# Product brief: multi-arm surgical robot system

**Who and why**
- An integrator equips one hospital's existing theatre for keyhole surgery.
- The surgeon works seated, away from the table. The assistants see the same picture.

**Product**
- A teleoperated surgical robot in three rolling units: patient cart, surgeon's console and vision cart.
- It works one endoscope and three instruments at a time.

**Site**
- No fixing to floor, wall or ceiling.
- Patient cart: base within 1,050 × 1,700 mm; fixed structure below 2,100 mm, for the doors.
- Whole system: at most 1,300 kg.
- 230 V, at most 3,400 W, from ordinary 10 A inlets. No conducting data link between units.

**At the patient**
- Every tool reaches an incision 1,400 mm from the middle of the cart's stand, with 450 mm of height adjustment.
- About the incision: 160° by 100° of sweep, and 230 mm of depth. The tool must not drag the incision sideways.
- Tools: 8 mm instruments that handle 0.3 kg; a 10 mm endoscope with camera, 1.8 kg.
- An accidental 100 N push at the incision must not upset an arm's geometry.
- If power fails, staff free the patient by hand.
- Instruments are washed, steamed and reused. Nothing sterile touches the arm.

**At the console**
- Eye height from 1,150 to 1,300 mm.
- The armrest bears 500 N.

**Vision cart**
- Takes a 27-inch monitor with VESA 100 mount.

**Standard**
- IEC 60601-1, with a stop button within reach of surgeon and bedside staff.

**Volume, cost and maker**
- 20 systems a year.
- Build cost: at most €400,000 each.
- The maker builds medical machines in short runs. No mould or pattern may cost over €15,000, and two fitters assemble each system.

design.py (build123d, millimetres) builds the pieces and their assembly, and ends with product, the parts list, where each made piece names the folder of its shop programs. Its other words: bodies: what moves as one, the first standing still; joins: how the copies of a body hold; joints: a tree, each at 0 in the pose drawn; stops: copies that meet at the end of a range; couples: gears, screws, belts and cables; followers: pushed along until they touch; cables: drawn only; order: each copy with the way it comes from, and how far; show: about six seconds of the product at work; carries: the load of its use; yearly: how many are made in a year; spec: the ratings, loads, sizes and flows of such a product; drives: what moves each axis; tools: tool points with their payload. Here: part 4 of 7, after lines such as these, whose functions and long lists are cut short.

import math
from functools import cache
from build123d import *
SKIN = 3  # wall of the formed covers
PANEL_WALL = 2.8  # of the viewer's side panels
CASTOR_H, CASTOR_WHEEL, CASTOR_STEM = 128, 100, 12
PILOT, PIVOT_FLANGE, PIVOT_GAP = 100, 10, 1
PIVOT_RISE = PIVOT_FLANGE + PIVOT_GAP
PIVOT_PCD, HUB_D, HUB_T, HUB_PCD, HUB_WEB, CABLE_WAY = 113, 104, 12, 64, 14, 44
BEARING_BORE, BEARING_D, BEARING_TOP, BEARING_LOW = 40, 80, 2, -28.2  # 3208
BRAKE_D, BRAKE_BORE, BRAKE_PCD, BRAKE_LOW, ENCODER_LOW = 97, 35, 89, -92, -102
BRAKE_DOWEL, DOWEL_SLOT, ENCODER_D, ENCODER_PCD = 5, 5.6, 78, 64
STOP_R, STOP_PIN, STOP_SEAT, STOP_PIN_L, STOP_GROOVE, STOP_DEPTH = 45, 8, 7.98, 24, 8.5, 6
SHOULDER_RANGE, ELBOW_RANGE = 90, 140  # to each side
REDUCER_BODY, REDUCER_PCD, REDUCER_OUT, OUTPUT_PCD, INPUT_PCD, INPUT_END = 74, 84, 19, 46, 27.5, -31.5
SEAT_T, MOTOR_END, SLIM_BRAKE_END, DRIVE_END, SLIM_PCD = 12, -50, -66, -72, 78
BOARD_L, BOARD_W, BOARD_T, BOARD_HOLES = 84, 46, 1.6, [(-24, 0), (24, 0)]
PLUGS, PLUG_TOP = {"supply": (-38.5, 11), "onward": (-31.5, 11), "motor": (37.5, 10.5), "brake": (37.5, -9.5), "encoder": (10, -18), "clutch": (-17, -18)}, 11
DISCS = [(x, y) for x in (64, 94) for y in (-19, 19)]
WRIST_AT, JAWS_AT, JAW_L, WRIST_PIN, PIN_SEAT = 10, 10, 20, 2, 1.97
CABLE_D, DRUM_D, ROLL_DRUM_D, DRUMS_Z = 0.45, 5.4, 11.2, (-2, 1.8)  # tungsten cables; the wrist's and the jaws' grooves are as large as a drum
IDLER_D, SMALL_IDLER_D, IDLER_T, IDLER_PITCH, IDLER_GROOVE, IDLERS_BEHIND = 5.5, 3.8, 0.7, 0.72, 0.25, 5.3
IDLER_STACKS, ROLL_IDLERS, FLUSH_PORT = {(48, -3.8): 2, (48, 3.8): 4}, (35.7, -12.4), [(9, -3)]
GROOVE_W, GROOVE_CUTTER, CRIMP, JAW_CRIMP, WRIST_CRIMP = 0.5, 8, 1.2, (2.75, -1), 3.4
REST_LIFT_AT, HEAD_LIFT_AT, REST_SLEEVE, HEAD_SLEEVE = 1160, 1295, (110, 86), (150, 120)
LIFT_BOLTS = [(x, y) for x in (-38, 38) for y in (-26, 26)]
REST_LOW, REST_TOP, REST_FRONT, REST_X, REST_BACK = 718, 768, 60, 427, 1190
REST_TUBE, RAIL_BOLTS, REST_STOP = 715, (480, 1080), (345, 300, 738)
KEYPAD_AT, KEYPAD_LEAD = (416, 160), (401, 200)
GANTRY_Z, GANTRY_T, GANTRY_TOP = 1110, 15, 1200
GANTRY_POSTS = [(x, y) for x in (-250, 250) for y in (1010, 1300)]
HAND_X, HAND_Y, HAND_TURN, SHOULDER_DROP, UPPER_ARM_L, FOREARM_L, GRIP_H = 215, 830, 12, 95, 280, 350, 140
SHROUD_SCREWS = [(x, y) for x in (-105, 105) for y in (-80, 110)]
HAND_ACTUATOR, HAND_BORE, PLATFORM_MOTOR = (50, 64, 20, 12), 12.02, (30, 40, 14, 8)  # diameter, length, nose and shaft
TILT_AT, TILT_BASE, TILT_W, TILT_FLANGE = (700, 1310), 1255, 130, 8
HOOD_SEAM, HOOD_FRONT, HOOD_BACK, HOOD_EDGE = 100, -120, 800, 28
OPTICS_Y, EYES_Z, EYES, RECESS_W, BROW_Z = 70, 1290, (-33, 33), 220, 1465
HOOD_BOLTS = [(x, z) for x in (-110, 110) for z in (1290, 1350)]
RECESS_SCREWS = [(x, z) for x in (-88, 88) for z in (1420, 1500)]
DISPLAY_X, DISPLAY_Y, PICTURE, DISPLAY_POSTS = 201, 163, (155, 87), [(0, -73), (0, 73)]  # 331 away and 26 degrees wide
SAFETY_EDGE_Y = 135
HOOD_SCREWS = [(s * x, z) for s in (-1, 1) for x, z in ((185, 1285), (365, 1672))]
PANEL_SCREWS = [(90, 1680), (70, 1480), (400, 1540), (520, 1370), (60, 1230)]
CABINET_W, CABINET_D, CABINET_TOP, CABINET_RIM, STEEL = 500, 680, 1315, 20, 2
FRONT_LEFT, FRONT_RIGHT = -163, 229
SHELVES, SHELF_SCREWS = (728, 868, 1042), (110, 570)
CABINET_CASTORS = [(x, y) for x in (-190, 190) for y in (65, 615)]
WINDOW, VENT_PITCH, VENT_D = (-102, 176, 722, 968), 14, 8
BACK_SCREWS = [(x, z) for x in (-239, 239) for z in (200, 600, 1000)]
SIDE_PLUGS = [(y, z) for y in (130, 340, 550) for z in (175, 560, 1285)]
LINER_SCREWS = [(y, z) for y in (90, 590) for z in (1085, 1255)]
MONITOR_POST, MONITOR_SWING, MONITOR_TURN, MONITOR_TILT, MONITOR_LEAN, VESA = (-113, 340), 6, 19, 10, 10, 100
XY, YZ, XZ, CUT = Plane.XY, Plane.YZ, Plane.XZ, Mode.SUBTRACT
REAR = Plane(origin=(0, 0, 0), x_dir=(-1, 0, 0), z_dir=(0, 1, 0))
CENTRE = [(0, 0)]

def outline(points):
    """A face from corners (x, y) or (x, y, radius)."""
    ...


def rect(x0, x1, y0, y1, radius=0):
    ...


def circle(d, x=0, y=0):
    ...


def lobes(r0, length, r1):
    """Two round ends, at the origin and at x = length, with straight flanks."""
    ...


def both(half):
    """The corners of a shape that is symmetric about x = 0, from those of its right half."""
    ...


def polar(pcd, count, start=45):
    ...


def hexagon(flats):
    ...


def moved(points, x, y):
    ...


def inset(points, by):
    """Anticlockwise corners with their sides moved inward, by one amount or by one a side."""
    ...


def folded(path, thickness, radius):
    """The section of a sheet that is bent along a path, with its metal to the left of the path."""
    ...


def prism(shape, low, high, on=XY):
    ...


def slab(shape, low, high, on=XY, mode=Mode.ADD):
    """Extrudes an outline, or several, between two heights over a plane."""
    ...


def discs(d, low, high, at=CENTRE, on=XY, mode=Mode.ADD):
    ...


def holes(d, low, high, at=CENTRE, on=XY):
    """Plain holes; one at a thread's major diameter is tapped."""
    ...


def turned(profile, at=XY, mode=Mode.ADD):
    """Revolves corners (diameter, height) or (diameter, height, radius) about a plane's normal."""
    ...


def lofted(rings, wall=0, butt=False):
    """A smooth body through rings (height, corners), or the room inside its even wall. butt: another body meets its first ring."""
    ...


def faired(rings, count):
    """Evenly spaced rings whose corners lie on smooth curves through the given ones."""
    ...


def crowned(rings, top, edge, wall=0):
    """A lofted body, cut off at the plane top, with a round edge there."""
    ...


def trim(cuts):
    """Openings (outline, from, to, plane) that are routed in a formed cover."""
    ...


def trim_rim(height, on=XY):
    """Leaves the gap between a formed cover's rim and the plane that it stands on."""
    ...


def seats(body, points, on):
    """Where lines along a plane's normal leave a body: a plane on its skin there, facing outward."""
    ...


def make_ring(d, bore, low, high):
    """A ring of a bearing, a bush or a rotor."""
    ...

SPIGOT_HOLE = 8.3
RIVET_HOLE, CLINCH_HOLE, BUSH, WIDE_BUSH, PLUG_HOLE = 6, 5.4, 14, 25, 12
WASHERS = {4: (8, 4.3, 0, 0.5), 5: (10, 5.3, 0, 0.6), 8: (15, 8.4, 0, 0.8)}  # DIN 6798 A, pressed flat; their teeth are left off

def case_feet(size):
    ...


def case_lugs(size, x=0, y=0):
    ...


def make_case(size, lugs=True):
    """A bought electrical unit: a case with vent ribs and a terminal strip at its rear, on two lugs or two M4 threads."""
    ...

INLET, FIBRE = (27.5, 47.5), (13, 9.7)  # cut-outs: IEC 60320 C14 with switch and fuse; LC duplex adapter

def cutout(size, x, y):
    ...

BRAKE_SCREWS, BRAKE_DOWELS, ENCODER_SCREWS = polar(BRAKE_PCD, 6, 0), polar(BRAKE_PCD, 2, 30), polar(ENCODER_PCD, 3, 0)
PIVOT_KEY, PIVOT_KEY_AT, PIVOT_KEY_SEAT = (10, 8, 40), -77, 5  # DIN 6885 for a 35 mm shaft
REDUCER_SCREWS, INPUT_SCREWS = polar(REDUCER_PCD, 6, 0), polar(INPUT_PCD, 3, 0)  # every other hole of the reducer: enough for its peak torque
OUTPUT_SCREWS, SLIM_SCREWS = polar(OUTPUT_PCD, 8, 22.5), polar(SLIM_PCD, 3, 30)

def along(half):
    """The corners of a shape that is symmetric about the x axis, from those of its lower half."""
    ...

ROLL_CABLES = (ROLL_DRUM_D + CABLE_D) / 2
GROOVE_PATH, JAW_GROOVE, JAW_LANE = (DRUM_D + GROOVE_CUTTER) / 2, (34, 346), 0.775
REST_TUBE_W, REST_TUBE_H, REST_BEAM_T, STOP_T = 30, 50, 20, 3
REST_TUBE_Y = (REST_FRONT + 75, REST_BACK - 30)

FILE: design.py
def rest_tube(low, high, on):
    slab(rect(-REST_TUBE_W / 2, REST_TUBE_W / 2, 0, REST_TUBE_H, 5), low, high, on)
    slab(rect(3 - REST_TUBE_W / 2, REST_TUBE_W / 2 - 3, 3, REST_TUBE_H - 3, 2), low, high, on, CUT)


def make_rest_side_tube():
    with BuildPart() as side:
        rest_tube(*REST_TUBE_Y, REAR)
        holes(6.6, 0, REST_TUBE_H, [(0, y) for y in RAIL_BOLTS])
    return side.part


def make_rest_front_tube():
    with BuildPart() as front:
        rest_tube(REST_TUBE_W / 2 - REST_X, REST_X - REST_TUBE_W / 2, YZ)
    return front.part


def make_rest_beam():
    with BuildPart() as plate:
        slab(rect(-REST_X - 22, REST_X + 22, -50, 50, 8), 0, REST_BEAM_T)
        holes(9, 0, REST_BEAM_T, LIFT_BOLTS)
    return plate.part


def make_stop_bracket():
    """Holds the stop button face up behind the arm pad, beside the surgeon's right hand and just under the armrest's top."""
    x, _, z = REST_STOP
    with BuildPart() as bracket:
        slab(folded([(REST_X + REST_TUBE_W / 2 - 5 - x, REST_TUBE - z), (33, REST_TUBE - z), (33, 0), (-24, 0)], STOP_T, STOP_T), -25, 25, XZ)
        holes(22.3, -STOP_T, 0)
    return bracket.part


@cache
def armrest_body(wall=0):
    plan = both([(REST_X - 38, 250, 40), (REST_X - 38, REST_BACK, 30), (REST_X + 40, REST_BACK, 30), (REST_X + 40, REST_FRONT, 60)])[::-1]
    return crowned([(REST_LOW, plan), (REST_TOP + 5, inset(plan, 3))], XY.offset(REST_TOP), 16, wall)


def make_armrest():
    with BuildPart() as rest:
        add(armrest_body())
        add(armrest_body(SKIN), mode=CUT)
        holes(6.6, REST_TOP - SKIN, REST_TOP, [(s * REST_X, y) for s in (-1, 1) for y in RAIL_BOLTS])
        holes(7, REST_TOP - SKIN, REST_TOP, both([KEYPAD_LEAD]))
    return rest.part


def make_keypad(columns, rows):
    """Its keys are drawn fixed."""
    with BuildPart() as keypad:
        slab(rect(-26, 26, -55, 55, 8), 0, 1.5)
        discs(17, 1.5, 4, [(x, y) for x in columns for y in rows])
    return keypad.part


PAD_L = 770
PAD_SECTION = [(REST_FRONT + 1, REST_TOP - 14), (REST_FRONT + 4, REST_TOP - 5), (REST_FRONT + 14, REST_TOP), (232, REST_TOP), (232, REST_TOP + 10), (224, REST_TOP + 17), (REST_FRONT + 14, REST_TOP + 20),
               (REST_FRONT, REST_TOP + 16), (REST_FRONT - 8, REST_TOP + 6), (REST_FRONT - 8, REST_TOP - 14)]


def make_arm_pad():
    with BuildPart() as pad:
        slab(outline(PAD_SECTION), -PAD_L / 2, PAD_L / 2, YZ)
    return pad.part


def make_side_rail():
    """Handle and rear post in one."""
    front, rear = RAIL_BOLTS[0] - 30, REST_BACK - 22
    with BuildPart() as rail:
        slab(outline([(front, 0), (front + 62, 0), (front + 100, 98, 20), (rear - 135, 124, 16), (rear - 150, 0), (rear, 0), (rear - 20, 190, 24), (rear - 110, 190, 24), (rear - 122, 158, 10), (front + 62, 128, 36)]), -10, 10)
        holes(6, -22, 0, [(y, 0) for y in RAIL_BOLTS], XZ)
    return rail.part


# ---------------------------------------------------------------- console: gantry and hand controls

GANTRY_PLAN = both([(350, HAND_Y - 132, 40), (350, 1060, 300), (290, 1405, 60)])
STAND_W, STAND_BOLTS = 100, [(x, y) for x in (-32, 32) for y in (-32, 32)]
HANDS = [(s * HAND_X, HAND_Y) for s in (-1, 1)]
GANTRY_CUTS = [(rect(-56, 56, TILT_AT[0] - 58, TILT_AT[0] + 66, 12), GANTRY_Z, GANTRY_TOP + 1, XY)]


def make_gantry_plate():
    with BuildPart() as plate:
        slab(outline(GANTRY_PLAN), 0, GANTRY_T)
        slab(rect(-62, 62, TILT_AT[0] - 60, HAND_Y, 10), 0, GANTRY_T)
        holes(9, 0, GANTRY_T, moved(LIFT_BOLTS, 0, HEAD_LIFT_AT) + moved(STAND_BOLTS, 0, TILT_AT[0]))
        holes(20, 0, GANTRY_T, HANDS)  # M20 x 1
        holes(6, 0, GANTRY_T, GANTRY_POSTS)
        holes(4.5, 0, GANTRY_T, [p for hand in HANDS for p in moved(SHROUD_SCREWS, *hand)])
        holes(18, 0, GANTRY_T, [(x, y + 70) for x, y in HANDS] + [(120, 1340)])  # leads
    return plate.part


@cache
def gantry_body(wall=0):
    return crowned([(GANTRY_Z + GANTRY_T, GANTRY_PLAN), (GANTRY_TOP + 5, inset(GANTRY_PLAN, 5))], XY.offset(GANTRY_TOP), 28, wall)


def make_gantry_cover():
    with BuildPart() as cover:
        add(gantry_body())
        add(gantry_body(SKIN), mode=CUT)
        trim(GANTRY_CUTS)
        trim_rim(GANTRY_Z + GANTRY_T)
        holes(SPIGOT_HOLE, GANTRY_TOP - SKIN, GANTRY_TOP, GANTRY_POSTS)
    return cover.part


def make_gantry_apron():
    with BuildPart() as apron:
        slab(folded([(-255, 1372), (-255, 1218), (255, 1218), (255, 1372)], 2, 20), 740, GANTRY_Z)
    return apron.part


def make_hand_shroud():
    side = lambda less: outline([(less - 130, 0), (less - 130, less - 245, 110 - less), (150 - less, less - 245, 130 - less), (150 - less, 0)])
    with BuildPart() as shroud:
        slab(side(0), -130, 130, YZ)
        fillet(shroud.faces().filter_by(Axis.X).edges().filter_by_position(Axis.Z, -300, -1), 14)
        room = prism(side(3), -127, 127, YZ)
        add(room.fillet(11, room.faces().filter_by(Axis.X).edges().filter_by_position(Axis.Z, -300, -1)), mode=CUT)
        slab(rect(-92, 92, -300, -138, 30), -155, 140, XZ, CUT)
        slab(rect(-106, 106, -98, -6, 12), 128, 138, XZ)
        slab(rect(-103, 103, -95, -9, 9), 126, 135, XZ, CUT)
        slab([rect(x - 8 - 16 * (x < 0), x + 8 + 16 * (x > 0), y - 8, y + 8) for x, y in SHROUD_SCREWS], -16, 0)
        holes(3.4, -16, 0, SHROUD_SCREWS)
    return shroud.part


def make_hand_turret():
    """Its outline lies in x and z; z = 0 is the gantry's underside."""
    with BuildPart() as turret:
        slab(outline([(-16, -1), (-16, -24), (8, -24, 5), (8, -SHOULDER_DROP - 22), (20, -SHOULDER_DROP - 22), (20, -1)]), -20, 20, XZ)
        holes(HAND_BORE, -27, 0)
        holes(20, 8, 20, [(0, -SHOULDER_DROP)], YZ)  # M20 x 1
        holes(6, 4, 20, [(0, -12)], YZ)
    return turret.part


def make_hand_upper_arm():
    with BuildPart() as arm:
        slab(lobes(20, UPPER_ARM_L, 20), 0, 16)
        slab(rect(30, UPPER_ARM_L - 30, -15, 15, 8), 4, 16, mode=CUT)
        holes(HAND_BORE, 0, 16)
        holes(20, 0, 16, [(UPPER_ARM_L, 0)])  # M20 x 1
        holes(6, 4, 20, [(0, 8)], XZ)
    return arm.part


def make_hand_forearm():
    with BuildPart() as arm:
        slab(outline([(-15, -15, 14), (FOREARM_L - 60, -5, 20), (FOREARM_L - 24, 7, 6), (FOREARM_L + 14, 7), (FOREARM_L + 14, 15), (-15, 15, 14)]), 0, 28)
        slab(outline([(24, -9, 5), (FOREARM_L - 66, -1, 4), (FOREARM_L - 66, 11, 4), (24, 11, 5)]), 4, 28, mode=CUT)
        holes(HAND_BORE, 0, 28)
        holes(PLATFORM_MOTOR[2], -15, -7, [(FOREARM_L, 14)], XZ)  # M14 x 1
        holes(6, -15, -4, [(0, 10)], YZ)
    return arm.part


GIMBAL_SHAFT, GIMBAL_SHAFT_TOP = 6, 20
GIMBAL_MOTOR = (22, 32, 10, GIMBAL_SHAFT)
GIMBAL_SEATS = [Pos(0, 0, 7 - GRIP_H), Pos(97, 0, 0) * Rot(0, -90, 0), Pos(0, 0, -68), Pos(0, 35, 0) * Rot(90, 0, 0)]


def gimbal_fits(shaft, motor=None, d=GIMBAL_SHAFT):
    """The flatted hole for one gimbal motor's shaft, and the socket for the next motor."""
    on = Plane(GIMBAL_SEATS[shaft])
    add(prism(circle(d + 0.1), 0, GIMBAL_SHAFT_TOP + 0.5, on) - prism(rect(0.4 * d + 0.05, d, -d, d), GIMBAL_SHAFT_TOP - 10, GIMBAL_SHAFT_TOP + 1, on), mode=CUT)
    if motor:
        holes(GIMBAL_MOTOR[0] + 0.15, -GIMBAL_MOTOR[1] - 5, 0, on=Plane(GIMBAL_SEATS[motor]))
        holes(GIMBAL_MOTOR[2] + 0.4, 0, 6, on=Plane(GIMBAL_SEATS[motor]))


def make_gimbal_base():
    """The grip's middle is the origin of all gimbal links. A gimbal is bonded together, and is changed as one."""
    with BuildPart() as link:
        slab(outline([(-13, 16 - GRIP_H, 4), (130, 16 - GRIP_H, 18), (130, 16, 5), (92, 16, 4), (92, -22, 4), (110, -40, 8), (110, -108, 8), (-13, -108, 4)]), -16, 16, XZ)
        gimbal_fits(0, 1, PLATFORM_MOTOR[3])
    return link.part


def make_gimbal_elbow():
    with BuildPart() as link:
        slab(outline([(-15, -100, 4), (91, -100, 16), (91, 10, 4), (75, 10, 4), (75, -82, 8), (24, -82, 8), (15, -63, 2), (-15, -63, 2)]), -15, 15, XZ)
        gimbal_fits(1, 2)
    return link.part


def make_gimbal_yoke():
    with BuildPart() as link:
        slab(outline([(-10, -62, 3), (66, -62, 16), (66, 15, 4), (30, 15, 3), (30, -18, 3), (50, -28, 6), (50, -46, 6), (-10, -46, 3)]), -14, 14, YZ)
        gimbal_fits(2, 3)
    return link.part


LOOP_AT = (27, -22)


def make_hand_grip():
    """The handle, with two finger paddles that spring apart; a sensor across it reads the gap of their loops."""
    with BuildPart() as grip:
        turned([(0, -29), (20, -29), (20, -18), (13, -12), (13, 38, 5), (0, 38)], XZ)
        for s in (-1, 1):
            slab(outline([(s * x, y) for x, y in ((8, 24), (11, 24), (15, -4), (15, -36), (13.6, -36), (13.6, -4), (9.9, 19), (8, 19))]), -6, 6)
        gimbal_fits(3)
        holes(6.15, -16, 16, [(LOOP_AT[1], 0)], YZ)
        holes(3, 0, 7, [(0, LOOP_AT[1])])  # its lead
    return grip.part


def make_finger_loop():
    """A soft strap, drawn to each surgeon's thumb or finger by its tail: 14 to 32 across."""
    with BuildPart() as loop:
        slab(outline(along([(-12, -14.2, 7), (12.4, -14.2, 12)])), -8, 8)
        slab(outline(along([(-10.8, -13, 5.8), (11.2, -13, 10.8)])), -8, 8, mode=CUT)
        slab(rect(-5, 10, 14.2, 15.4), -8, 8)
    return loop.part


# ---------------------------------------------------------------- console: viewer

HOOD_RING = both([(204, 1128, 80), (525, 1502, 330), (470, 1772, 70), (0, 1802, 2500)])
HOOD_REAR_RINGS = faired([(0, HOOD_RING), (330, both([(213, 1156, 70), (482, 1490, 200), (430, 1705, 55), (0, 1733, 2200)])), (HOOD_BACK - HOOD_SEAM + 10, both([(256, 1232, 50), (358, 1358, 60), (360, 1465, 45), (0, 1485, 1800)]))], 7)
FRONT_SHELL, REAR_SHELL = Pos(0, HOOD_SEAM, 0) * XZ.location, Pos(0, HOOD_SEAM, 0) * REAR.location
RECESS = both([(RECESS_W / 2, 1168, 14), (RECESS_W / 2, 1648, 60)])
FRONT_CUTS = [(outline(inset(RECESS, -0.4)), 0, 150, XZ)]
BACK_CUTS = [(rect(-92, 92, 1150, 1262, 14), TILT_AT[0] + 38, HOOD_BACK + 1, REAR), (rect(-68, 68, 1178, 1240, 12), TILT_AT[0] - 70, TILT_AT[0] + 38, REAR)]  # round the stand
PANEL_PLAN = [(22, 1560, 500), (-22, 1340, 400), (0, 1146, 55), (380, 1182, 800), (700, 1250, 60), (715, 1385, 70), (380, 1620, 500), (60, 1752, 22)]
PANEL_CUTS = [(outline(PANEL_PLAN), 150, 520, YZ)]
PANEL_NOTCHES, NOTCH_D = [((a[0] + b[0]) / 2, (a[1] + b[1]) / 2) for a, b in zip(PANEL_PLAN[-3:], PANEL_PLAN[-2:])], 11  # where its tabs are drilled away
OUTPUT_BOLTS = polar(60, 4)


@cache
def hood_sides(wall=0):
    return FRONT_SHELL * lofted([(0, HOOD_RING), (260, inset(HOOD_RING, 14))], wall, True)


@cache
def hood_front_body(wall=0):
    plan, side, crest = 1500, 580, 1480  # the face is bowed both ways
    bow = [Vector(0, HOOD_FRONT + side - (side - wall) * math.cos(a), crest + (side - wall) * math.sin(a)) for a in (math.radians(k) for k in range(-48, 49, 12))]
    face = Face(Wire([Edge.make_spline(bow), *Wire.make_polygon([bow[-1], (0, 500, bow[-1].Z), (0, 500, bow[0].Z), bow[0]], close=False).edges()]))
    upright = Axis((0, HOOD_FRONT + plan, 0), (0, 0, 1))
    body = (hood_sides(wall) & Solid.revolve(face.rotate(upright, -35), 70, upright)).solids()[0]
    return body.fillet(HOOD_EDGE - wall, body.faces().sort_by(SortBy.AREA)[-2:].sort_by(Axis.Y)[0].edges())


@cache
def hood_rear_body(wall=0):
    return REAR_SHELL * crowned(HOOD_REAR_RINGS, XY.offset(HOOD_BACK - HOOD_SEAM), 18, wall)


@cache
def side_panel_body(wall=0):
    """What the side panel is cut from: the hood's flank, a wall thicker."""
    return hood_sides(wall - SKIN - 0.5) + REAR_SHELL * lofted(HOOD_REAR_RINGS, wall - SKIN - 0.5, True)


@cache
def hood_seats():
    return seats(hood_front_body(), HOOD_SCREWS, XZ)


@cache
def panel_seats(side=1):
    return [Plane(origin=(side * p.origin.X, p.origin.Y, p.origin.Z), z_dir=(side * p.z_dir.X, p.z_dir.Y, p.z_dir.Z)) for p in seats(side_panel_body(SKIN - PANEL_WALL), PANEL_SCREWS, YZ)]


def shell_nuts(front):
    """The side panels' screws that lie on the front shell, or on the rear one."""
    return [p for p in panel_seats() + panel_seats(-1) if (p.origin.Y < HOOD_SEAM) == front]


def stay_foot(seat):
    """Where the stay behind a screw of the front shell stands on the optics plate."""
    under = seat.offset(-10).origin
    return Plane(origin=(under.X, OPTICS_Y, under.Z), x_dir=(seat.z_dir.X, 0, seat.z_dir.Z), z_dir=(0, -1, 0))


def make_lower_stay(k=0):
    seat = hood_seats()[k]
    end = Plane(stay_foot(seat).location.inverse() * seat.offset(-SKIN - 0.2).location)
    with BuildPart() as stay:
        discs(20, 0, end.origin.Z + 10)
        split(bisect_by=end, keep=Keep.BOTTOM)
        holes(3.4, -14, 0, on=end)
        holes(3.4, 0, 16)
    return stay.part


def make_upper_stay():
    return make_lower_stay(1)


def make_hood_front():
    with BuildPart() as shell:
        add(hood_front_body())
        add(hood_front_body(SKIN), mode=CUT)
        trim(FRONT_CUTS)
        trim_rim(-HOOD_SEAM, XZ)
        for seat in hood_seats():
            holes(4.5, -9, 1, on=seat)
        for seat in shell_nuts(True):
            holes(RIVET_HOLE, -9, 1, on=seat)
    return shell.part


def make_hood_rear():
    with BuildPart() as shell:
        add(hood_rear_body())
        add(hood_rear_body(SKIN), mode=CUT)
        trim(BACK_CUTS)
        trim_rim(HOOD_SEAM, REAR)
        holes(5.5, HOOD_BACK - SKIN, HOOD_BACK, HOOD_BOLTS, REAR)
        holes(7, -9, 1, on=safety_edge_seat())
        for seat in shell_nuts(False):
            holes(RIVET_HOLE, -9, 1, on=seat)
    return shell.part


@cache
def make_right_panel():
    with BuildPart() as panel:
        add(side_panel_body(SKIN - PANEL_WALL) & prism(*PANEL_CUTS[0]))
        add(side_panel_body(SKIN), mode=CUT)
        holes(NOTCH_D, 150, 520, PANEL_NOTCHES, YZ)
        for seat in panel_seats():
            holes(4.5, -4, 1, on=seat)
    return panel.part


def make_left_panel():
    with BuildPart() as panel:
        mirror(make_right_panel(), YZ)
    return panel.part


FLOOR_Y = 28
RECESS_FLOOR = [(-75, 1150), (FLOOR_Y, 1222), (FLOOR_Y, 1328), (2, 1340), (2, 1452), (-32, 1476), (-55, 1570), (-110, 1690)]


def recess_part(low, high):
    with BuildPart() as recess:
        slab(outline(RECESS), 3 - OPTICS_Y, 150, XZ)
        slab(outline(inset(RECESS, 3)), 3 - OPTICS_Y, 150, XZ, CUT)
        add(prism(folded(RECESS_FLOOR[::-1], 3, 12), -RECESS_W, RECESS_W, YZ) & prism(outline(inset(RECESS, 1)), -OPTICS_Y, 150, XZ))
        add(hood_front_body() & prism(rect(-RECESS_W, RECESS_W, low, high), -OPTICS_Y, 150, XZ), mode=Mode.INTERSECT)
        screws = [p for p in RECESS_SCREWS if low < p[1] < high]
        slab([rect(x - 7 - 14 * (x < 0), x + 7 + 14 * (x > 0), z - 7, z + 7) for x, z in screws], -OPTICS_Y, 18 - OPTICS_Y, XZ)
        holes(3.4, -OPTICS_Y, 18 - OPTICS_Y, screws, XZ)
        if low < EYES_Z:
            holes(54.15, -FLOOR_Y - 4, -FLOOR_Y + 1, [(x, EYES_Z) for x in EYES], XZ)
            slab(outline([(FLOOR_Y + 1, 1225), (FLOOR_Y + 1, 1275), (FLOOR_Y - 16, 1228)]), -5, 5, YZ)
            chin, nose = (Vector(0, *p) for p in RECESS_FLOOR[:2])
            ring = Plane(chin + (nose - chin) * 0.6, z_dir=Vector(1, 0, 0).cross(nose - chin))
            discs(16, -1, 3, on=ring)
            holes(9, 0, 3, on=ring)
    return recess.part


def make_face_recess():
    return recess_part(1100, BROW_Z - 0.3)


def make_brow_recess():
    return recess_part(BROW_Z + 0.3, 1700)


def make_forehead_pad():
    with BuildPart() as pad:
        slab(rect(-85, 85, 1350, 1444, 16), 0, 15)
    return pad.part


def make_eyepiece():
    with BuildPart() as eyepiece:
        turned([(0, FLOOR_Y - OPTICS_Y + 1), (54, FLOOR_Y - OPTICS_Y + 1), (54, 0), (60, 0), (60, 24), (52, 24), (44, 8), (0, 10)])
    return eyepiece.part


def make_viewer_stand():
    half = STAND_W / 2
    with BuildPart() as stand:
        slab(rect(-half, half, -half, half, 8), GANTRY_Z + GANTRY_T, TILT_BASE)
        slab(rect(4 - half, half - 4, 4 - half, half - 4, 4), GANTRY_Z + GANTRY_T, TILT_BASE, mode=CUT)
    return stand.part


def make_tilt_drive():
    """Worm gear motor; its axis is x, through the origin."""
    low = TILT_BASE - TILT_AT[1]
    with BuildPart() as drive:
        slab(rect(-52, 52, low, 48, 8), TILT_FLANGE + 0.2 - TILT_W / 2, TILT_W / 2 - TILT_FLANGE - 0.2, YZ)
        discs(60, 52, 170, [(0, 10)], XZ)
        holes(30.2, -TILT_W, TILT_W, on=YZ)
        holes(8, low, low + 20, STAND_BOLTS)
    return drive.part


def make_tilt_output():
    half = TILT_W / 2
    with BuildPart() as output:
        turned([(0, -half), (76, -half), (76, TILT_FLANGE - half), (30, TILT_FLANGE - half), (30, half - TILT_FLANGE), (76, half - TILT_FLANGE), (76, half), (0, half)], YZ)
        for low in (-half, half - TILT_FLANGE):
            holes(5, low, low + TILT_FLANGE, OUTPUT_BOLTS, YZ)
    return output.part


def make_viewer_cheek():
    rear = HOOD_BACK - SKIN - 6
    with BuildPart() as cheek:
        slab(outline([(OPTICS_Y + 6, 1205), (360, 1205, 30), (rear, 1272), (rear, 1368), (300, 1535, 40), (OPTICS_Y + 6, 1535)]), 0, 6)
        slab(rect(OPTICS_Y - 10, DISPLAY_Y + 92, EYES_Z - 60, EYES_Z + 60, 6), 0, 6, mode=CUT)  # the light's way
        holes(5.5, 0, 6, moved(OUTPUT_BOLTS, *TILT_AT))
        holes(6, 0, 6, moved(DISPLAY_POSTS, DISPLAY_Y, EYES_Z))
        holes(90, 0, 6, [(450, 1350)])
    return cheek.part


MIRROR_SCREWS = [(0, EYES_Z - 45), (0, EYES_Z + 45)]


def make_optics_plate():
    """Its four arms carry the front shell."""
    stays = [(foot.origin.X, foot.origin.Z) for foot in map(stay_foot, hood_seats())]
    (x0, z0), (x1, z1) = stays[2:]
    with BuildPart() as plate:
        slab(outline(both([(112, 1195, 12), (112, z0 - 25, 8), (x0 + 14, z0 - 14, 12), (x0 + 14, z0 + 14, 12), (112, z0 + 25, 8), (112, 1475, 30), (x1 + 22, z1 - 6, 12), (x1 + 4, z1 + 21, 12), (100, 1545, 30)])), 0, 6)
        holes(4.5, 0, 6, stays)
        holes(44, 0, 6, [(x, EYES_Z) for x in EYES])
        holes(4.5, 0, 6, RECESS_SCREWS + MIRROR_SCREWS)
    return plate.part


def make_viewer_back():
    with BuildPart() as plate:
        slab(rect(-125, 125, 1264, 1376, 10), 0, 6)
        holes(5, 0, 6, HOOD_BOLTS)
    return plate.part


def make_eye_display():
    """Its picture lies on z = 0, and looks toward -z."""
    wide, high = PICTURE
    with BuildPart() as display:
        slab(rect(-84, 84, -52, 52, 4), -1, 10)
        slab(rect(-wide / 2, wide / 2, -high / 2, high / 2), -1, 0, mode=CUT)
        slab(rect(-60, 60, -84, 84, 10), 10, 10 + SKIN)
        holes(SPIGOT_HOLE, 10, 10 + SKIN, DISPLAY_POSTS)
    return display.part


def make_mirror_set():
    """Each mirror crosses its eye's axis at 45 degrees, abreast of the display's middle."""
    apex = DISPLAY_Y - EYES[1] - OPTICS_Y - 6
    with BuildPart() as mirrors:
        slab(outline(both([(7, 0), (7, 20), (2, apex + 2), (86, apex + 86), (80, apex + 92), (0, apex + 12)])), EYES_Z - 55, EYES_Z + 55)
        holes(4, -14, 0, MIRROR_SCREWS, XZ)
    return mirrors.part


@cache
def safety_edge_seat():
    seat = seats(hood_rear_body(), [(0, -SAFETY_EDGE_Y)], Plane(origin=(0, 0, 0), x_dir=(1, 0, 0), z_dir=(0, 0, -1)))[0]
    return Plane(seat.origin, (1, 0, 0), seat.z_dir)


def make_safety_edge():
    """Under the hood's lowest line, over the forearms."""
    with BuildPart() as edge:
        slab(outline(both([(8, 0.03), (8, 12, 7)])), -160, 160, YZ)
    return edge.part


# ---------------------------------------------------------------- vision cart

HALF_W, SIDE_LOW, SIDE_TOP = CABINET_W / 2, CASTOR_H + CABINET_RIM, CABINET_TOP - CABINET_RIM
EQUIPMENT_X, FRONT_SEAMS = (WINDOW[0] + WINDOW[1]) / 2, (SIDE_LOW, 616, 712, SHELVES[-1])
LIGHT_SOURCE, CAMERA_UNIT, VIDEO_COMPUTER, TRANSFORMER = (305, 330, 116), (305, 330, 92), (200, 420, 380), (180, 260, 130)
FLOOR_UNITS = {"Video computer": (VIDEO_COMPUTER, -100, 330), "Isolating transformer": (TRANSFORMER, 120, 330)}
SHELF_FEET = moved(case_feet(LIGHT_SOURCE), EQUIPMENT_X, 22 + LIGHT_SOURCE[1] / 2)
POST_SCREWS, POWER_BUTTON = polar(70, 3, 0), (EQUIPMENT_X, 1004)
BACK_INLET, BACK_FIBRES, CABINET_EARTH, SHELF_LEADS = (150, 230), [(100, 330), (70, 330)], (-130, 620), (MONITOR_POST[0], CABINET_D - 45)


def make_cabinet_floor():
    """Thick, to keep the cart upright."""
    with BuildPart() as floor:
        slab(rect(-HALF_W - 3, HALF_W + 3, -3, CABINET_D + 3, 8), CASTOR_H, SIDE_LOW)
        holes(CASTOR_STEM, CASTOR_H, SIDE_LOW, CABINET_CASTORS)
        holes(4, CASTOR_H, SIDE_LOW, [p for unit in FLOOR_UNITS.values() for p in case_lugs(*unit)])
        holes(5, CASTOR_H, SIDE_LOW, [CABINET_EARTH])
    return floor.part


def make_right_side():
    with BuildPart() as side:
        slab(folded([(HALF_W - CABINET_RIM, 0), (HALF_W, 0), (HALF_W, CABINET_D), (HALF_W - CABINET_RIM, CABINET_D)], STEEL, STEEL), SIDE_LOW, SIDE_TOP)
        holes(4.5, HALF_W - STEEL, HALF_W, [(y, z - 13) for y in SHELF_SCREWS for z in SHELVES], YZ)
        holes(PLUG_HOLE, HALF_W - STEEL, HALF_W, SIDE_PLUGS, YZ)
        holes(CLINCH_HOLE, -CABINET_D, STEEL - CABINET_D, [p for p in BACK_SCREWS if p[0] > 0], XZ)
    return side.part


def make_left_side():
    with BuildPart() as side:
        mirror(make_right_side(), YZ)
    return side.part


def make_cabinet_top():
    corner = 2 * STEEL + 0.5
    with BuildPart() as top:
        slab(folded([(HALF_W, SIDE_TOP), (HALF_W, CABINET_TOP), (-HALF_W, CABINET_TOP), (-HALF_W, SIDE_TOP)], STEEL, STEEL), corner - CABINET_D, -corner, XZ)
        slab(folded([(CABINET_D, SIDE_TOP), (CABINET_D, CABINET_TOP), (0, CABINET_TOP), (0, SIDE_TOP)], STEEL, STEEL), corner - HALF_W, HALF_W - corner, YZ)
        holes(6.6, SIDE_TOP, CABINET_TOP, moved(POST_SCREWS, *MONITOR_POST))
        holes(20, SIDE_TOP, CABINET_TOP, [MONITOR_POST])
    return top.part


def make_shelf():
    half = HALF_W - STEEL
    with BuildPart() as shelf:
        slab(folded([(half, -22), (half, 0), (-half, 0), (-half, -22)], STEEL, STEEL), 12 - CABINET_D, -20, XZ)
        holes(CLINCH_HOLE, -half, half, [(y, -13) for y in SHELF_SCREWS], YZ)
        holes(4.5, -STEEL, 0, SHELF_FEET)
        holes(WIDE_BUSH, -STEEL, 0, [SHELF_LEADS])
    return shelf.part


def make_bay_liner():
    with BuildPart() as liner:
        slab(rect(6, CABINET_D - 6, SHELVES[-1] + 1, SIDE_TOP - 1, 2), 0, STEEL)
        holes(4.5, 0, STEEL, LINER_SCREWS)
    return liner.part


def make_liner_post():
    return make_ring(12, 4, 0, CABINET_RIM - 2 * STEEL)


def make_corner_strip():
    with BuildPart() as strip:
        slab(folded([(-HALF_W - STEEL, 34), (-HALF_W - STEEL, -STEEL), (FRONT_LEFT, -STEEL)], STEEL, 2 * STEEL), SIDE_LOW, SIDE_TOP)
    return strip.part


def front_panel(k):
    low, high = FRONT_SEAMS[k] + 2 * bool(k), FRONT_SEAMS[k + 1]
    slab(folded([(19, high), (0, high), (0, low), (19, low)], STEEL, STEEL), FRONT_LEFT - 6, FRONT_RIGHT + 1, YZ)


def vents(x0, x1, z0, z1, pitch):
    rise = pitch * math.sin(math.pi / 3)
    return [(x0 + pitch * (i + j % 2 / 2), z0 + rise * j) for j in range(int((z1 - z0) / rise) + 1) for i in range(int((x1 - x0) / pitch))]


def pierce(points, d):
    add(prism(Face(rect(-HALF_W, HALF_W, 0, CABINET_TOP).outer_wire(), [circle(d, *p).outer_wire() for p in points]), -30, 1, XZ), mode=Mode.INTERSECT)


def make_vent_panel():
    with BuildPart() as panel:
        front_panel(0)
        pierce(vents(-140, 212, 190, 574, VENT_PITCH), VENT_D)
    return panel.part


SLOT, SLOT_BEVEL = (-88, 154, 676, 702), 10
SLOT_MOUTH = (SLOT[0] - SLOT_BEVEL, SLOT[1] + SLOT_BEVEL, SLOT[2] - SLOT_BEVEL, SLOT[3])


def make_slot_panel():
    with BuildPart() as panel:
        front_panel(1)
        slab(rect(*SLOT_MOUTH, 2), -STEEL, 0, XZ, CUT)
    return panel.part


def make_slot_pocket():
    with BuildPart() as pocket:
        slab(rect(SLOT[0] - 5, SLOT[1] + 5, SLOT[2] - 5, SLOT[3] + 5, 3), -45, -STEEL, XZ)
        slab(rect(SLOT_MOUTH[0] - 5, SLOT_MOUTH[1] + 5, SLOT_MOUTH[2] - 5, SLOT_MOUTH[3] + 5, 3), -STEEL - SLOT_BEVEL, -STEEL, XZ)
        slab(rect(*SLOT, 2), -42, -STEEL, XZ, CUT)
        loft([XZ.offset(-STEEL).location * rect(*SLOT_MOUTH, 2), XZ.offset(-STEEL - SLOT_BEVEL).location * rect(*SLOT, 2)], ruled=True, mode=CUT)
    return pocket.part


def make_side_strip():
    """On the left side, by its front edge, with two finger recesses."""
    with BuildPart() as strip:
        slab(rect(44, 70, 950, 1262, 6), -HALF_W - 4, -HALF_W, YZ)
        slab([rect(48, 66, low, high, 4) for low, high in ((1010, 1055), (1080, 1256))], -HALF_W - 4, -HALF_W - 1.5, YZ, CUT)
    return strip.part


def make_window_panel():
    with BuildPart() as panel:
        front_panel(2)
        slab(rect(WINDOW[0], WINDOW[1], WINDOW[2] + 6, WINDOW[3], 3), -STEEL, 0, XZ, CUT)
        holes(22.2, -STEEL, 0, [POWER_BUTTON], XZ)
        pierce([p for p in vents(-138, 212, 987, 1024, 10) if abs(p[0] - POWER_BUTTON[0]) > 34], 5)
    return panel.part


def make_window_bezel():
    x0, x1, z0, z1 = WINDOW[0], WINDOW[1], WINDOW[2] + 6, WINDOW[3]
    ring = lambda by, y: XZ.offset(-y).location * rect(x0 + by, x1 - by, z0 + by / 2, z1 - by / 2, 3)
    with BuildPart() as bezel:
        loft([ring(-5, STEEL), ring(15, 19)])
        loft([ring(0, STEEL), ring(20, 19)], mode=CUT)
    return bezel.part


def make_power_button():
    with BuildPart() as button:
        turned([(0, -28), (22, -28), (22, 0), (50, 0), (46, 3), (30, 3), (30, 1.5), (26, 1.5), (26, 4), (0, 5)])
    return button.part


def make_cabinet_back():
    with BuildPart() as back:
        slab(rect(2 - HALF_W, HALF_W - 2, SIDE_LOW + 2, SHELVES[-1], 4), 0, STEEL)
        holes(4.5, 0, STEEL, BACK_SCREWS)
        slab([cutout(INLET, *BACK_INLET), *(cutout(FIBRE, *p) for p in BACK_FIBRES)], 0, STEEL, mode=CUT)
        slab([rect(-160, 160, z, z + 8, 4) for z in (*range(380, 560, 24), *range(780, 960, 24))], 0, STEEL, mode=CUT)
    return back.part


def make_light_source():
    with BuildPart() as unit:
        add(make_case(LIGHT_SOURCE, False))
        slab(rect(-75, 5, 40, 85, 3), LIGHT_SOURCE[1] / 2 - 2, LIGHT_SOURCE[1], XZ, CUT)
        holes(12, LIGHT_SOURCE[1] / 2 - 8, LIGHT_SOURCE[1], [(-105, 30), (85, 40)], XZ)
    return unit.part


def make_light_port():
    return make_ring(58, 10, 0, 6)


def make_camera_unit():
    with BuildPart() as unit:
        add(make_case(CAMERA_UNIT, False))
        slab([rect(20, 75, 12, 32, 3), rect(-160, 160, 48, 50), rect(30, 70, 62, 70), rect(-105, -95, 58, 74)], CAMERA_UNIT[1] / 2 - 5, CAMERA_UNIT[1], XZ, CUT)
    return unit.part


POST_H, ARM_REACH, ARM_RISE, KNUCKLE, VESA_OUT, ARM_SCREW = 110, 232, 205, 40, 35, (45, 30)
VESA_HOLES = [(x, z) for x in (-VESA / 2, VESA / 2) for z in (-VESA / 2, VESA / 2)]


def make_monitor_post():
    with BuildPart() as post:
        turned([(16, 0), (96, 0), (96, 10), (56, 20), (50, 24), (50, POST_H), (28, POST_H), (28, POST_H + 35), (16, POST_H + 35)])
        holes(6, 0, 10, POST_SCREWS)
    return post.part


def make_monitor_arm():
    with BuildPart() as arm:
        discs(50, 0.2, 50)
        discs(44, ARM_RISE - 45, ARM_RISE, [(ARM_REACH, 0)])
        slab(outline([(10, 4), (110, 42, 60), (ARM_REACH, ARM_RISE - 42), (ARM_REACH, ARM_RISE - 2), (95, 80, 40), (10, 48)]), -17, 17, XZ)
        holes(28.2, 0, 36)
        holes(16.2, ARM_RISE - 30, ARM_RISE, [(ARM_REACH, 0)])
        holes(10, 15, 17, [ARM_SCREW], XZ)  # the sunk head of its friction screw
        slab(Pos(*ARM_SCREW) * hexagon(4), 12, 15, XZ, CUT)
    return arm.part


def make_monitor_knuckle():
    with BuildPart() as knuckle:
        discs(16, -29, 1)
        slab(outline([(18, 0.2), (18, 46, 14), (-KNUCKLE - 14, 46, 14), (-KNUCKLE - 14, 14, 10), (-20, 0.2)]), -14, 14, YZ)
        slab(Pos(-KNUCKLE, 30) * Rot(0, 0, -MONITOR_LEAN) * rect(-VESA_OUT, 0, 6, 15), -8, 8, YZ)  # stops the screen leaning back
        holes(10.2, -14, 14, [(-KNUCKLE, 30)], YZ)
    return knuckle.part


def make_monitor_bracket():
    """VESA 100 plate; the tilt axis is x."""
    with BuildPart() as bracket:
        slab(rect(-60, 60, -60, 60, 8), VESA_OUT - 4, VESA_OUT, XZ)
        for low in (-20, 14.2):
            slab(rect(2 - VESA_OUT, 12, -13, 13, 6), low, low + 5.8, YZ)
        discs(10, -20, 20, on=YZ)
        holes(4.5, 0, VESA_OUT, VESA_HOLES, XZ)
        slab(rect(-11, 11, -8, 36, 4), VESA_OUT - 4, VESA_OUT, XZ, CUT)
    return bracket.part


def make_monitor():
    """27 inches; its back lies on y = 0, with VESA 100 threads."""
    with BuildPart() as monitor:
        slab(rect(-200, 200, -130, 130, 20), 0, 20, XZ)
        slab(rect(-318, 318, -190, 190, 10), 20, 42, XZ)
        holes(4, 0, 12, VESA_HOLES, XZ)
    return monitor.part


def make_monitor_screen():
    with BuildPart() as screen:
        slab(rect(-315, 315, -187, 187, 8), 42, 46, XZ)
        slab(rect(-299, 299, -166, 170), 45, 46, XZ, CUT)
    return screen.part


# ---------------------------------------------------------------- putting it together

PLACES, SCREWS, DOWELS, INSTRUMENTS, BODIES, GROUPS, ORDER = {}, {}, {}, {}, {"frame": []}, [], []
JOINS, JOINTS, STOPS, COUPLES, DRIVES, TOOLS, CABLES, FOLLOWERS = [], [], [], [], [], [], [], []
HERE, FLIP, EARTH_WIRE, FIBRE_LEAD = Location(), Rot(180, 0, 0), "#8fc320 plastic", "#e8821e plastic"
UP, DOWN, RIGHT, LEFT, BACK, FRONT = (0, 0, 1), (0, 0, -1), (1, 0, 0), (-1, 0, 0), (0, 1, 0), (0, -1, 0)

class Bench:
    """A frame in which copies are placed, the body that they move with, and the steps that bring them."""

    def __init__(self, frame, body, steps):
        self.frame, self.body, self.steps = frame, body, steps

    def at(self, place=HERE, body=None):
        return Bench(self.frame * place, body or self.body, self.steps)

    def aside(self, place=HERE, body=None):
        return Bench(self.frame * place, body or self.body, [])

    def point(self, p=(0, 0, 0)):
        return [round(v, 4) for v in (self.frame * Pos(*p)).position]

    def way(self, v=UP):
        return [round(c, 7) for c in ((self.frame * Pos(*v)).position - self.frame.position).normalized()]

    def copy(self, piece, place=HERE, body=None):
        PLACES.setdefault(piece, []).append(self.frame * place)
        name = f"{piece}-{len(PLACES[piece])}"
        BODIES.setdefault(body or self.body, []).append(name)
        return name

    def step(self, names, way=UP, travel=150, **more):
        """way: the side that the copies come from, or a list of moves (side, distance) from their place outward."""
        course = {"path": [[c * far for c in self.way(side)] for side, far in way]} if isinstance(way, list) else {"from": self.way(way), "travel": travel}
        self.steps.append({"put": names, **(course if self.steps else {}), **more})
        return names

    def put(self, piece, place=HERE, way=UP, travel=150, body=None, **joins):
        """One copy in a step of its own, with its joins: weld=other copy, or several."""
        name = self.step([self.copy(piece, place, body)], way, travel)[0]
        for kind, others in joins.items():
            JOINS.extend([name, other, kind] for other in (others if isinstance(others, list) else [others]))
        return name

    def several(self, piece, places, way=UP, travel=150, press=None, **more):
        names = self.step([self.copy(piece, place) for place in places], way, travel, **more)
        JOINS.extend([name, press, "press"] for name in names if press)
        return names

    def inserts(self, piece, holder, points, height, on=XY, under=False):
        """Nuts or bushes that are pressed into a wall whose face lies at a height over a plane, from above or from under it."""
        self.at(on.location * Pos(0, 0, height)).several(piece, [Pos(*p[:2]) * (FLIP if under else HERE) for p in points], DOWN if under else UP, 12, holder)

    def unit(self, parts, place=HERE, way=UP, travel=150):
        """The parts of one bought unit, each with its body."""
        return self.step([self.copy(piece, place, body) for piece, body in parts.items()], way, travel)

    def dowels(self, d, length, holder, points, height, on=XY, under=False):
        """Pins that are pressed half their length into a face at a height over a plane, from above or from under it."""
        DOWELS[f"Dowel {d}x{length}"] = (d, length)
        self.at(on.location * Pos(0, 0, height)).several(f"Dowel {d}x{length}", [Pos(*p[:2], -length / 2) for p in points], DOWN if under else UP, length, holder)

    def bearing(self, name, body, place=HERE, way=UP, travel=20):
        """Outer and inner ring; the inner turns with a body."""
        return self.unit({f"{name} outer ring": None, f"{name} inner ring": body}, place, way, travel)

    def bring(self, group, name, way=UP, travel=150, **more):
        GROUPS.append({"group": name, "steps": group.steps})
        self.step(["@" + name], way, travel, **more)

    def screws(self, kind, d, length, points, height, on=XY, under=False, deep=0, then=None, **more):
        """Screws whose heads bear at a height over a plane, or under it. deep: the recess that they lie in; then: a move out of a closed room."""
        piece = f"{kind} screw {'ST' if kind == 'Tapping' else 'M'}{d}x{length}"
        SCREWS[piece] = (kind + " screw", d, length)
        seat = self.at(on.location * Pos(0, 0, height))
        way, travel = DOWN if under else UP, length + deep + 2
        return seat.several(piece, [Pos(*p[:2]) * (FLIP if under else HERE) for p in points], [(way, travel), then] if then else way, travel, **more)

    def bonded(self, d, length, points, height, on=XY, under=False, deep=0):
        """A panel's screws. The first has a serrated washer, which cuts through the paint and earths the panel."""
        seat = self.at(on.location * Pos(*points[0], height) * (FLIP if under else HERE))
        seat.put(f"Lock washer M{d}", travel=deep + 10)
        seat.screws("Button", d, length + 2, CENTRE, WASHERS[d][3], deep=deep)
        self.screws("Button", d, length, points[1:], height, on, under, deep)

    def joint(self, name, moves, kind="hinge", at=(0, 0, 0), axis=UP, **more):
        JOINTS.append({"name": name, "type": kind, "on": self.body, "moves": moves, "at": self.point(at), "axis": self.way(axis), **more})

    def run(self, *points):
        """Points of a cable, each with its direction there."""
        return [[self.body, self.point(p), self.way(v)] for p, v in points]


def cable(d, through, finish="grey rubber"):
    CABLES.append({"d": d, "finish": finish, "through": through})


def backward(through):
    return [[body, p, [-c for c in way]] for body, p, way in through[::-1]]


def two_wires(d, through):
    """A lead and its way back, side by side in a width of d."""
    across, offsets = Vector(), []
    for _, _, way in through:
        across += Vector(0.1, 0.2, 0.3)
        across = (across - Vector(way) * across.dot(Vector(way))).normalized()
        offsets.append(across * d / 4)
    for s, finish in ((-1, "grey rubber"), (1, "black rubber")):
        cable(d / 2, [[body, [round(c, 3) for c in Vector(p) + offset * s], way] for (body, p, way), offset in zip(through, offsets)], finish)


def plug(board, name, way):
    """A cable's end on one of a servo board's plugs."""
    return board.run(((*PLUGS[name], PLUG_TOP), way))


def drive(joint, by, rated, peak, speed, brake=False, turns_with=None):
    DRIVES.append({"joint": joint, "by": by, "rated": rated, "peak": peak, "speed": speed, "brake": brake, **({"with": turns_with} if turns_with else {})})


def fit_earth(bench, at, floor, turn=0, out=None):
    """A screw with a serrated washer and a ring terminal. out: the way out of a cabinet. Gives the earth wire's end."""
    lug = floor + WASHERS[5][3]
    for piece, z in (("Lock washer M5", floor), ("Ring terminal", lug)):
        bench.put(piece, Pos(*at, z) * Rot(0, 0, turn), [(UP, 20), out] if out else UP, 20)
    bench.screws("Cap", 5, 8, [at], lug + 0.8, then=out)
    return bench.at(Pos(*at, lug) * Rot(0, 0, turn)).run(((17.8, 0, 2.2), LEFT))


def fit_units(bench, units, floor, earth, out=None):
    """The electrical units and the earth screw on a floor plate. Gives the earth wire's end."""
    for piece, (size, x, y) in units.items():
        bench.put(piece, Pos(x, y, floor), [(UP, 20), out] if out else UP, size[2])
        bench.screws("Cap", 4, 8, case_lugs(size, x, y), floor + 3, deep=0 if out else size[2], then=out)
    return fit_earth(bench, earth, floor, out=out)


def fit_sockets(panel, holder, inlet, fibres):
    """Mains inlet and fibre sockets in a panel whose face is z = 0. Gives the starts of mains lead, earth wire and fibres."""
    for piece, at in (("Mains inlet", inlet), *(("Fibre socket", p) for p in fibres)):
        panel.put(piece, Pos(*at, 0), travel=40, snap=holder)
    x, y = inlet
    return [panel.run((p, DOWN)) for p in ((x + 7, y - 15.5, -32), (x, y - 11.5, -32), *((*p, -26) for p in fibres))]


def fit_button(bench, piece, place, panel):
    """A 22 mm button with its nut behind a panel."""
    seat = bench.at(place)
    seat.put(piece, travel=40)
    seat.put("Button nut", Pos(0, 0, -panel - 5), DOWN, 30)


def fit_board(bench, place):
    seat = bench.at(place)
    seat.put("Servo board", travel=40)
    seat.screws("Button", 3, 6, BOARD_HOLES, BOARD_T)
    return seat


def fit_pivot(barrel, name, angle, swing, piece, welded=None):
    """A set-up pivot in the barrel's end, and the piece that it carries. Gives the bench of that piece, and its copy."""
    angle *= round(barrel.way()[2])
    cartridge = barrel.aside()
    housing = cartridge.put("Shoulder housing" if swing == SHOULDER_RANGE else "Pivot housing")
    outer, inner = cartridge.unit({"Pivot bearing outer ring": None, "Pivot bearing inner ring": name}, way=DOWN, travel=40)
    cartridge.dowels(BRAKE_DOWEL, 16, housing, BRAKE_DOWELS, BEARING_LOW, under=True)
    barrel.bring(cartridge, name + " cartridge", travel=50)
    barrel.screws("Cap", 5, 16, polar(PIVOT_PCD, 4), 4.5)
    turning = barrel.aside(Rot(0, 0, angle), name)
    shaft = turning.put("Pivot shaft")
    pin = turning.put("Stop pin", Pos(-STOP_R, 0, PIVOT_FLANGE - STOP_DEPTH + 0.5), travel=20, press=shaft)
    carried = turning.put(piece, Pos(0, 0, PIVOT_RISE), travel=20)
    if welded:
        turning.at(Pos(0, 0, PIVOT_RISE)).put(*welded, DOWN, 50, weld=carried)
    turning.screws("Cap", 6, 25, polar(HUB_PCD, 4), PIVOT_RISE, under=True)
    barrel.bring(turning, name + " link", travel=120)
    child = barrel.at(Rot(0, 0, angle), name)
    child.put("Pivot circlip", Pos(0, 0, BEARING_LOW - 1.8), DOWN, 70)
    child.put("Pivot key", Pos(BRAKE_BORE / 2 - PIVOT_KEY_SEAT, 0, PIVOT_KEY_AT), [(RIGHT, 6), (DOWN, 200)])
    brake, hub = barrel.step([barrel.copy("Pivot brake"), child.copy("Pivot brake hub")], DOWN, 200)
    barrel.screws("Cap", 4, 75, BRAKE_SCREWS, BRAKE_LOW, under=True)
    ring = barrel.unit({"Pivot encoder": None, "Pivot encoder ring": name}, way=DOWN, travel=150)[1]
    barrel.screws("Cap", 3, 16, ENCODER_SCREWS, ENCODER_LOW, under=True)
    JOINS.extend([[outer, housing, "press"], [inner, shaft, "press"], [ring, shaft, "glue"]])
    sense = round(barrel.way()[2])
    ends = sorted(sense * (end - angle) for end in (-swing, swing))
    barrel.joint(name, name, axis=(0, 0, sense), range=ends, holds_by=[brake, hub], after=CLEAR.get(name, {}))
    STOPS.extend({"joint": name, "at": end, "between": [pin, housing]} for end in ends)
    return child.at(Pos(0, 0, PIVOT_RISE)), carried


def fit_drive(seat, name, output_body, output_turn):
    """Frameless motor, strain wave reducer, brake and encoder on a seat."""
    rotor_body = name + " rotor"
    case = seat.aside()
    housing = case.put("Motor housing")
    stator = case.put("Stator", travel=40, glue=housing)
    seat.bring(case, name + " stator", DOWN, 160)
    gear = seat.aside()
    parts = gear.step([gear.copy("Reducer housing"), gear.copy("Reducer output", Rot(0, 0, output_turn), output_body), gear.copy("Reducer input", body=rotor_body)])
    spinning = gear.at(body=rotor_body)
    shaft = spinning.put("Rotor shaft", way=DOWN, travel=20)
    spinning.screws("Cap", 3, 6, INPUT_SCREWS, INPUT_END - 3, under=True)
    rotor = spinning.put("Rotor", way=DOWN, travel=50, glue=shaft)
    seat.bring(gear, name + " reducer", travel=80)
    seat.screws("Cap", 3, 30, REDUCER_SCREWS, 8)
    hub = seat.unit({"Drive brake": None, "Drive brake hub": rotor_body}, way=DOWN, travel=110)[1]
    ring = seat.unit({"Drive encoder": None, "Drive encoder ring": rotor_body}, way=DOWN, travel=100)[1]
    seat.screws("Cap", 3, 30, SLIM_SCREWS, DRIVE_END, under=True)
    JOINS.extend([[hub, shaft, "glue"], [ring, shaft, "glue"]])
    seat.joint(rotor_body, rotor_body)
    COUPLES.append({"follows": rotor_body, "drive": name, "ratio": -100, "between": [parts[2], parts[1]], "unit": True})
    drive(name, [stator, rotor], 40, 82, 60, True)


def fit_pulley(bench, piece, name, low, turn, way, travel):
    """A pulley with the straps' lug in its rim, turned so far from +y."""
    wheel = bench.aside()
    pulley = wheel.put(piece)
    wheel.at(Pos(0, 0, low) * Rot(0, 0, turn)).put("Strap lug", way=BACK, travel=8, press=pulley)
    bench.bring(wheel, name, way, travel)
    return pulley


def stack(count):
    """The middles of idlers that lie side by side."""
    return [(k - (count - 1) / 2) * IDLER_PITCH for k in range(count)]


def over_wrist(bend, roll, wrist, side, lane, radius):
    """A cable passes a small idler on one side and the wrist's pin on the other, so that it stays wrapped as the wrist bends."""
    small = (SMALL_IDLER_D + CABLE_D) / 2 - IDLER_GROOVE
    sin = (small + radius) / IDLERS_BEHIND
    cos = side * math.sqrt(1 - sin * sin)
    crossing = (abs(cos), side * sin, 0)
    return (bend.at(body=roll).run(((-IDLERS_BEHIND, -side * small, lane), RIGHT), ((small * sin - IDLERS_BEHIND, -small * cos, lane), crossing), ((-radius * sin, radius * cos, lane), crossing))
            + bend.at(body=wrist).run(((0, side * radius, lane), RIGHT)))


def instrument_cables(tool, bend, drum, joint, k, s):
    """One of the two cables from the k-th capstan; their turns on the drums are left off, simplified.

    The two cables of a jaw pass the wrist's pin on opposite sides, so that their loop keeps its length as the wrist bends.
    The controller turns both jaws' capstans 0.93 of the wrist's angle with it, which holds the jaws still.
    """
    (x, y), (roll, wrist) = DISCS[k], (f"{joint[0]} {name}" for name in ("roll", "wrist"))
    on_drum, on_idler, side = (DRUM_D + CABLE_D) / 2, (IDLER_D + CABLE_D) / 2 - IDLER_GROOVE, math.copysign(1, y)
    (u, v), z = (ROLL_IDLERS, s * ROLL_CABLES) if k == 0 else (list(IDLER_STACKS)[y > 0], s * IDLER_PITCH * (1.5 if k == 3 else 0.5))
    heading = Vector(u - x, v - y - on_idler * (side if k else 1), 0).normalized()
    way = drum.run(((on_drum * s * heading.Y, -on_drum * s * heading.X, DRUMS_Z[s > 0]), heading))
    if k == 0:
        return way + tool.run(((u, v - on_idler, z), LEFT), ((u - on_idler, v, z), BACK)) + tool.at(body=roll).run(((u - on_idler, 0, z), BACK))
    way += tool.run(((u - side * on_idler * heading.Y, v + side * on_idler * heading.X, z), heading), ((u, v - side * on_idler, z), LEFT))
    if k == 1:
        return way + over_wrist(bend, roll, wrist, s, s * IDLER_PITCH / 2, on_drum) + bend.at(body=wrist).run(((WRIST_CRIMP, s * on_drum, s * GROOVE_W / 2), RIGHT))
    way += over_wrist(bend, roll, wrist, s, s * IDLER_PITCH * (1.5 if s == side else 2.5), on_idler) + bend.at(body=wrist).run(((JAWS_AT, side * JAW_LANE, s * on_drum), RIGHT))
    return way + bend.at(body=joint).run(((JAWS_AT + JAW_CRIMP[0], side * JAW_LANE, -side * JAW_CRIMP[1]), (0, 0, -s)))
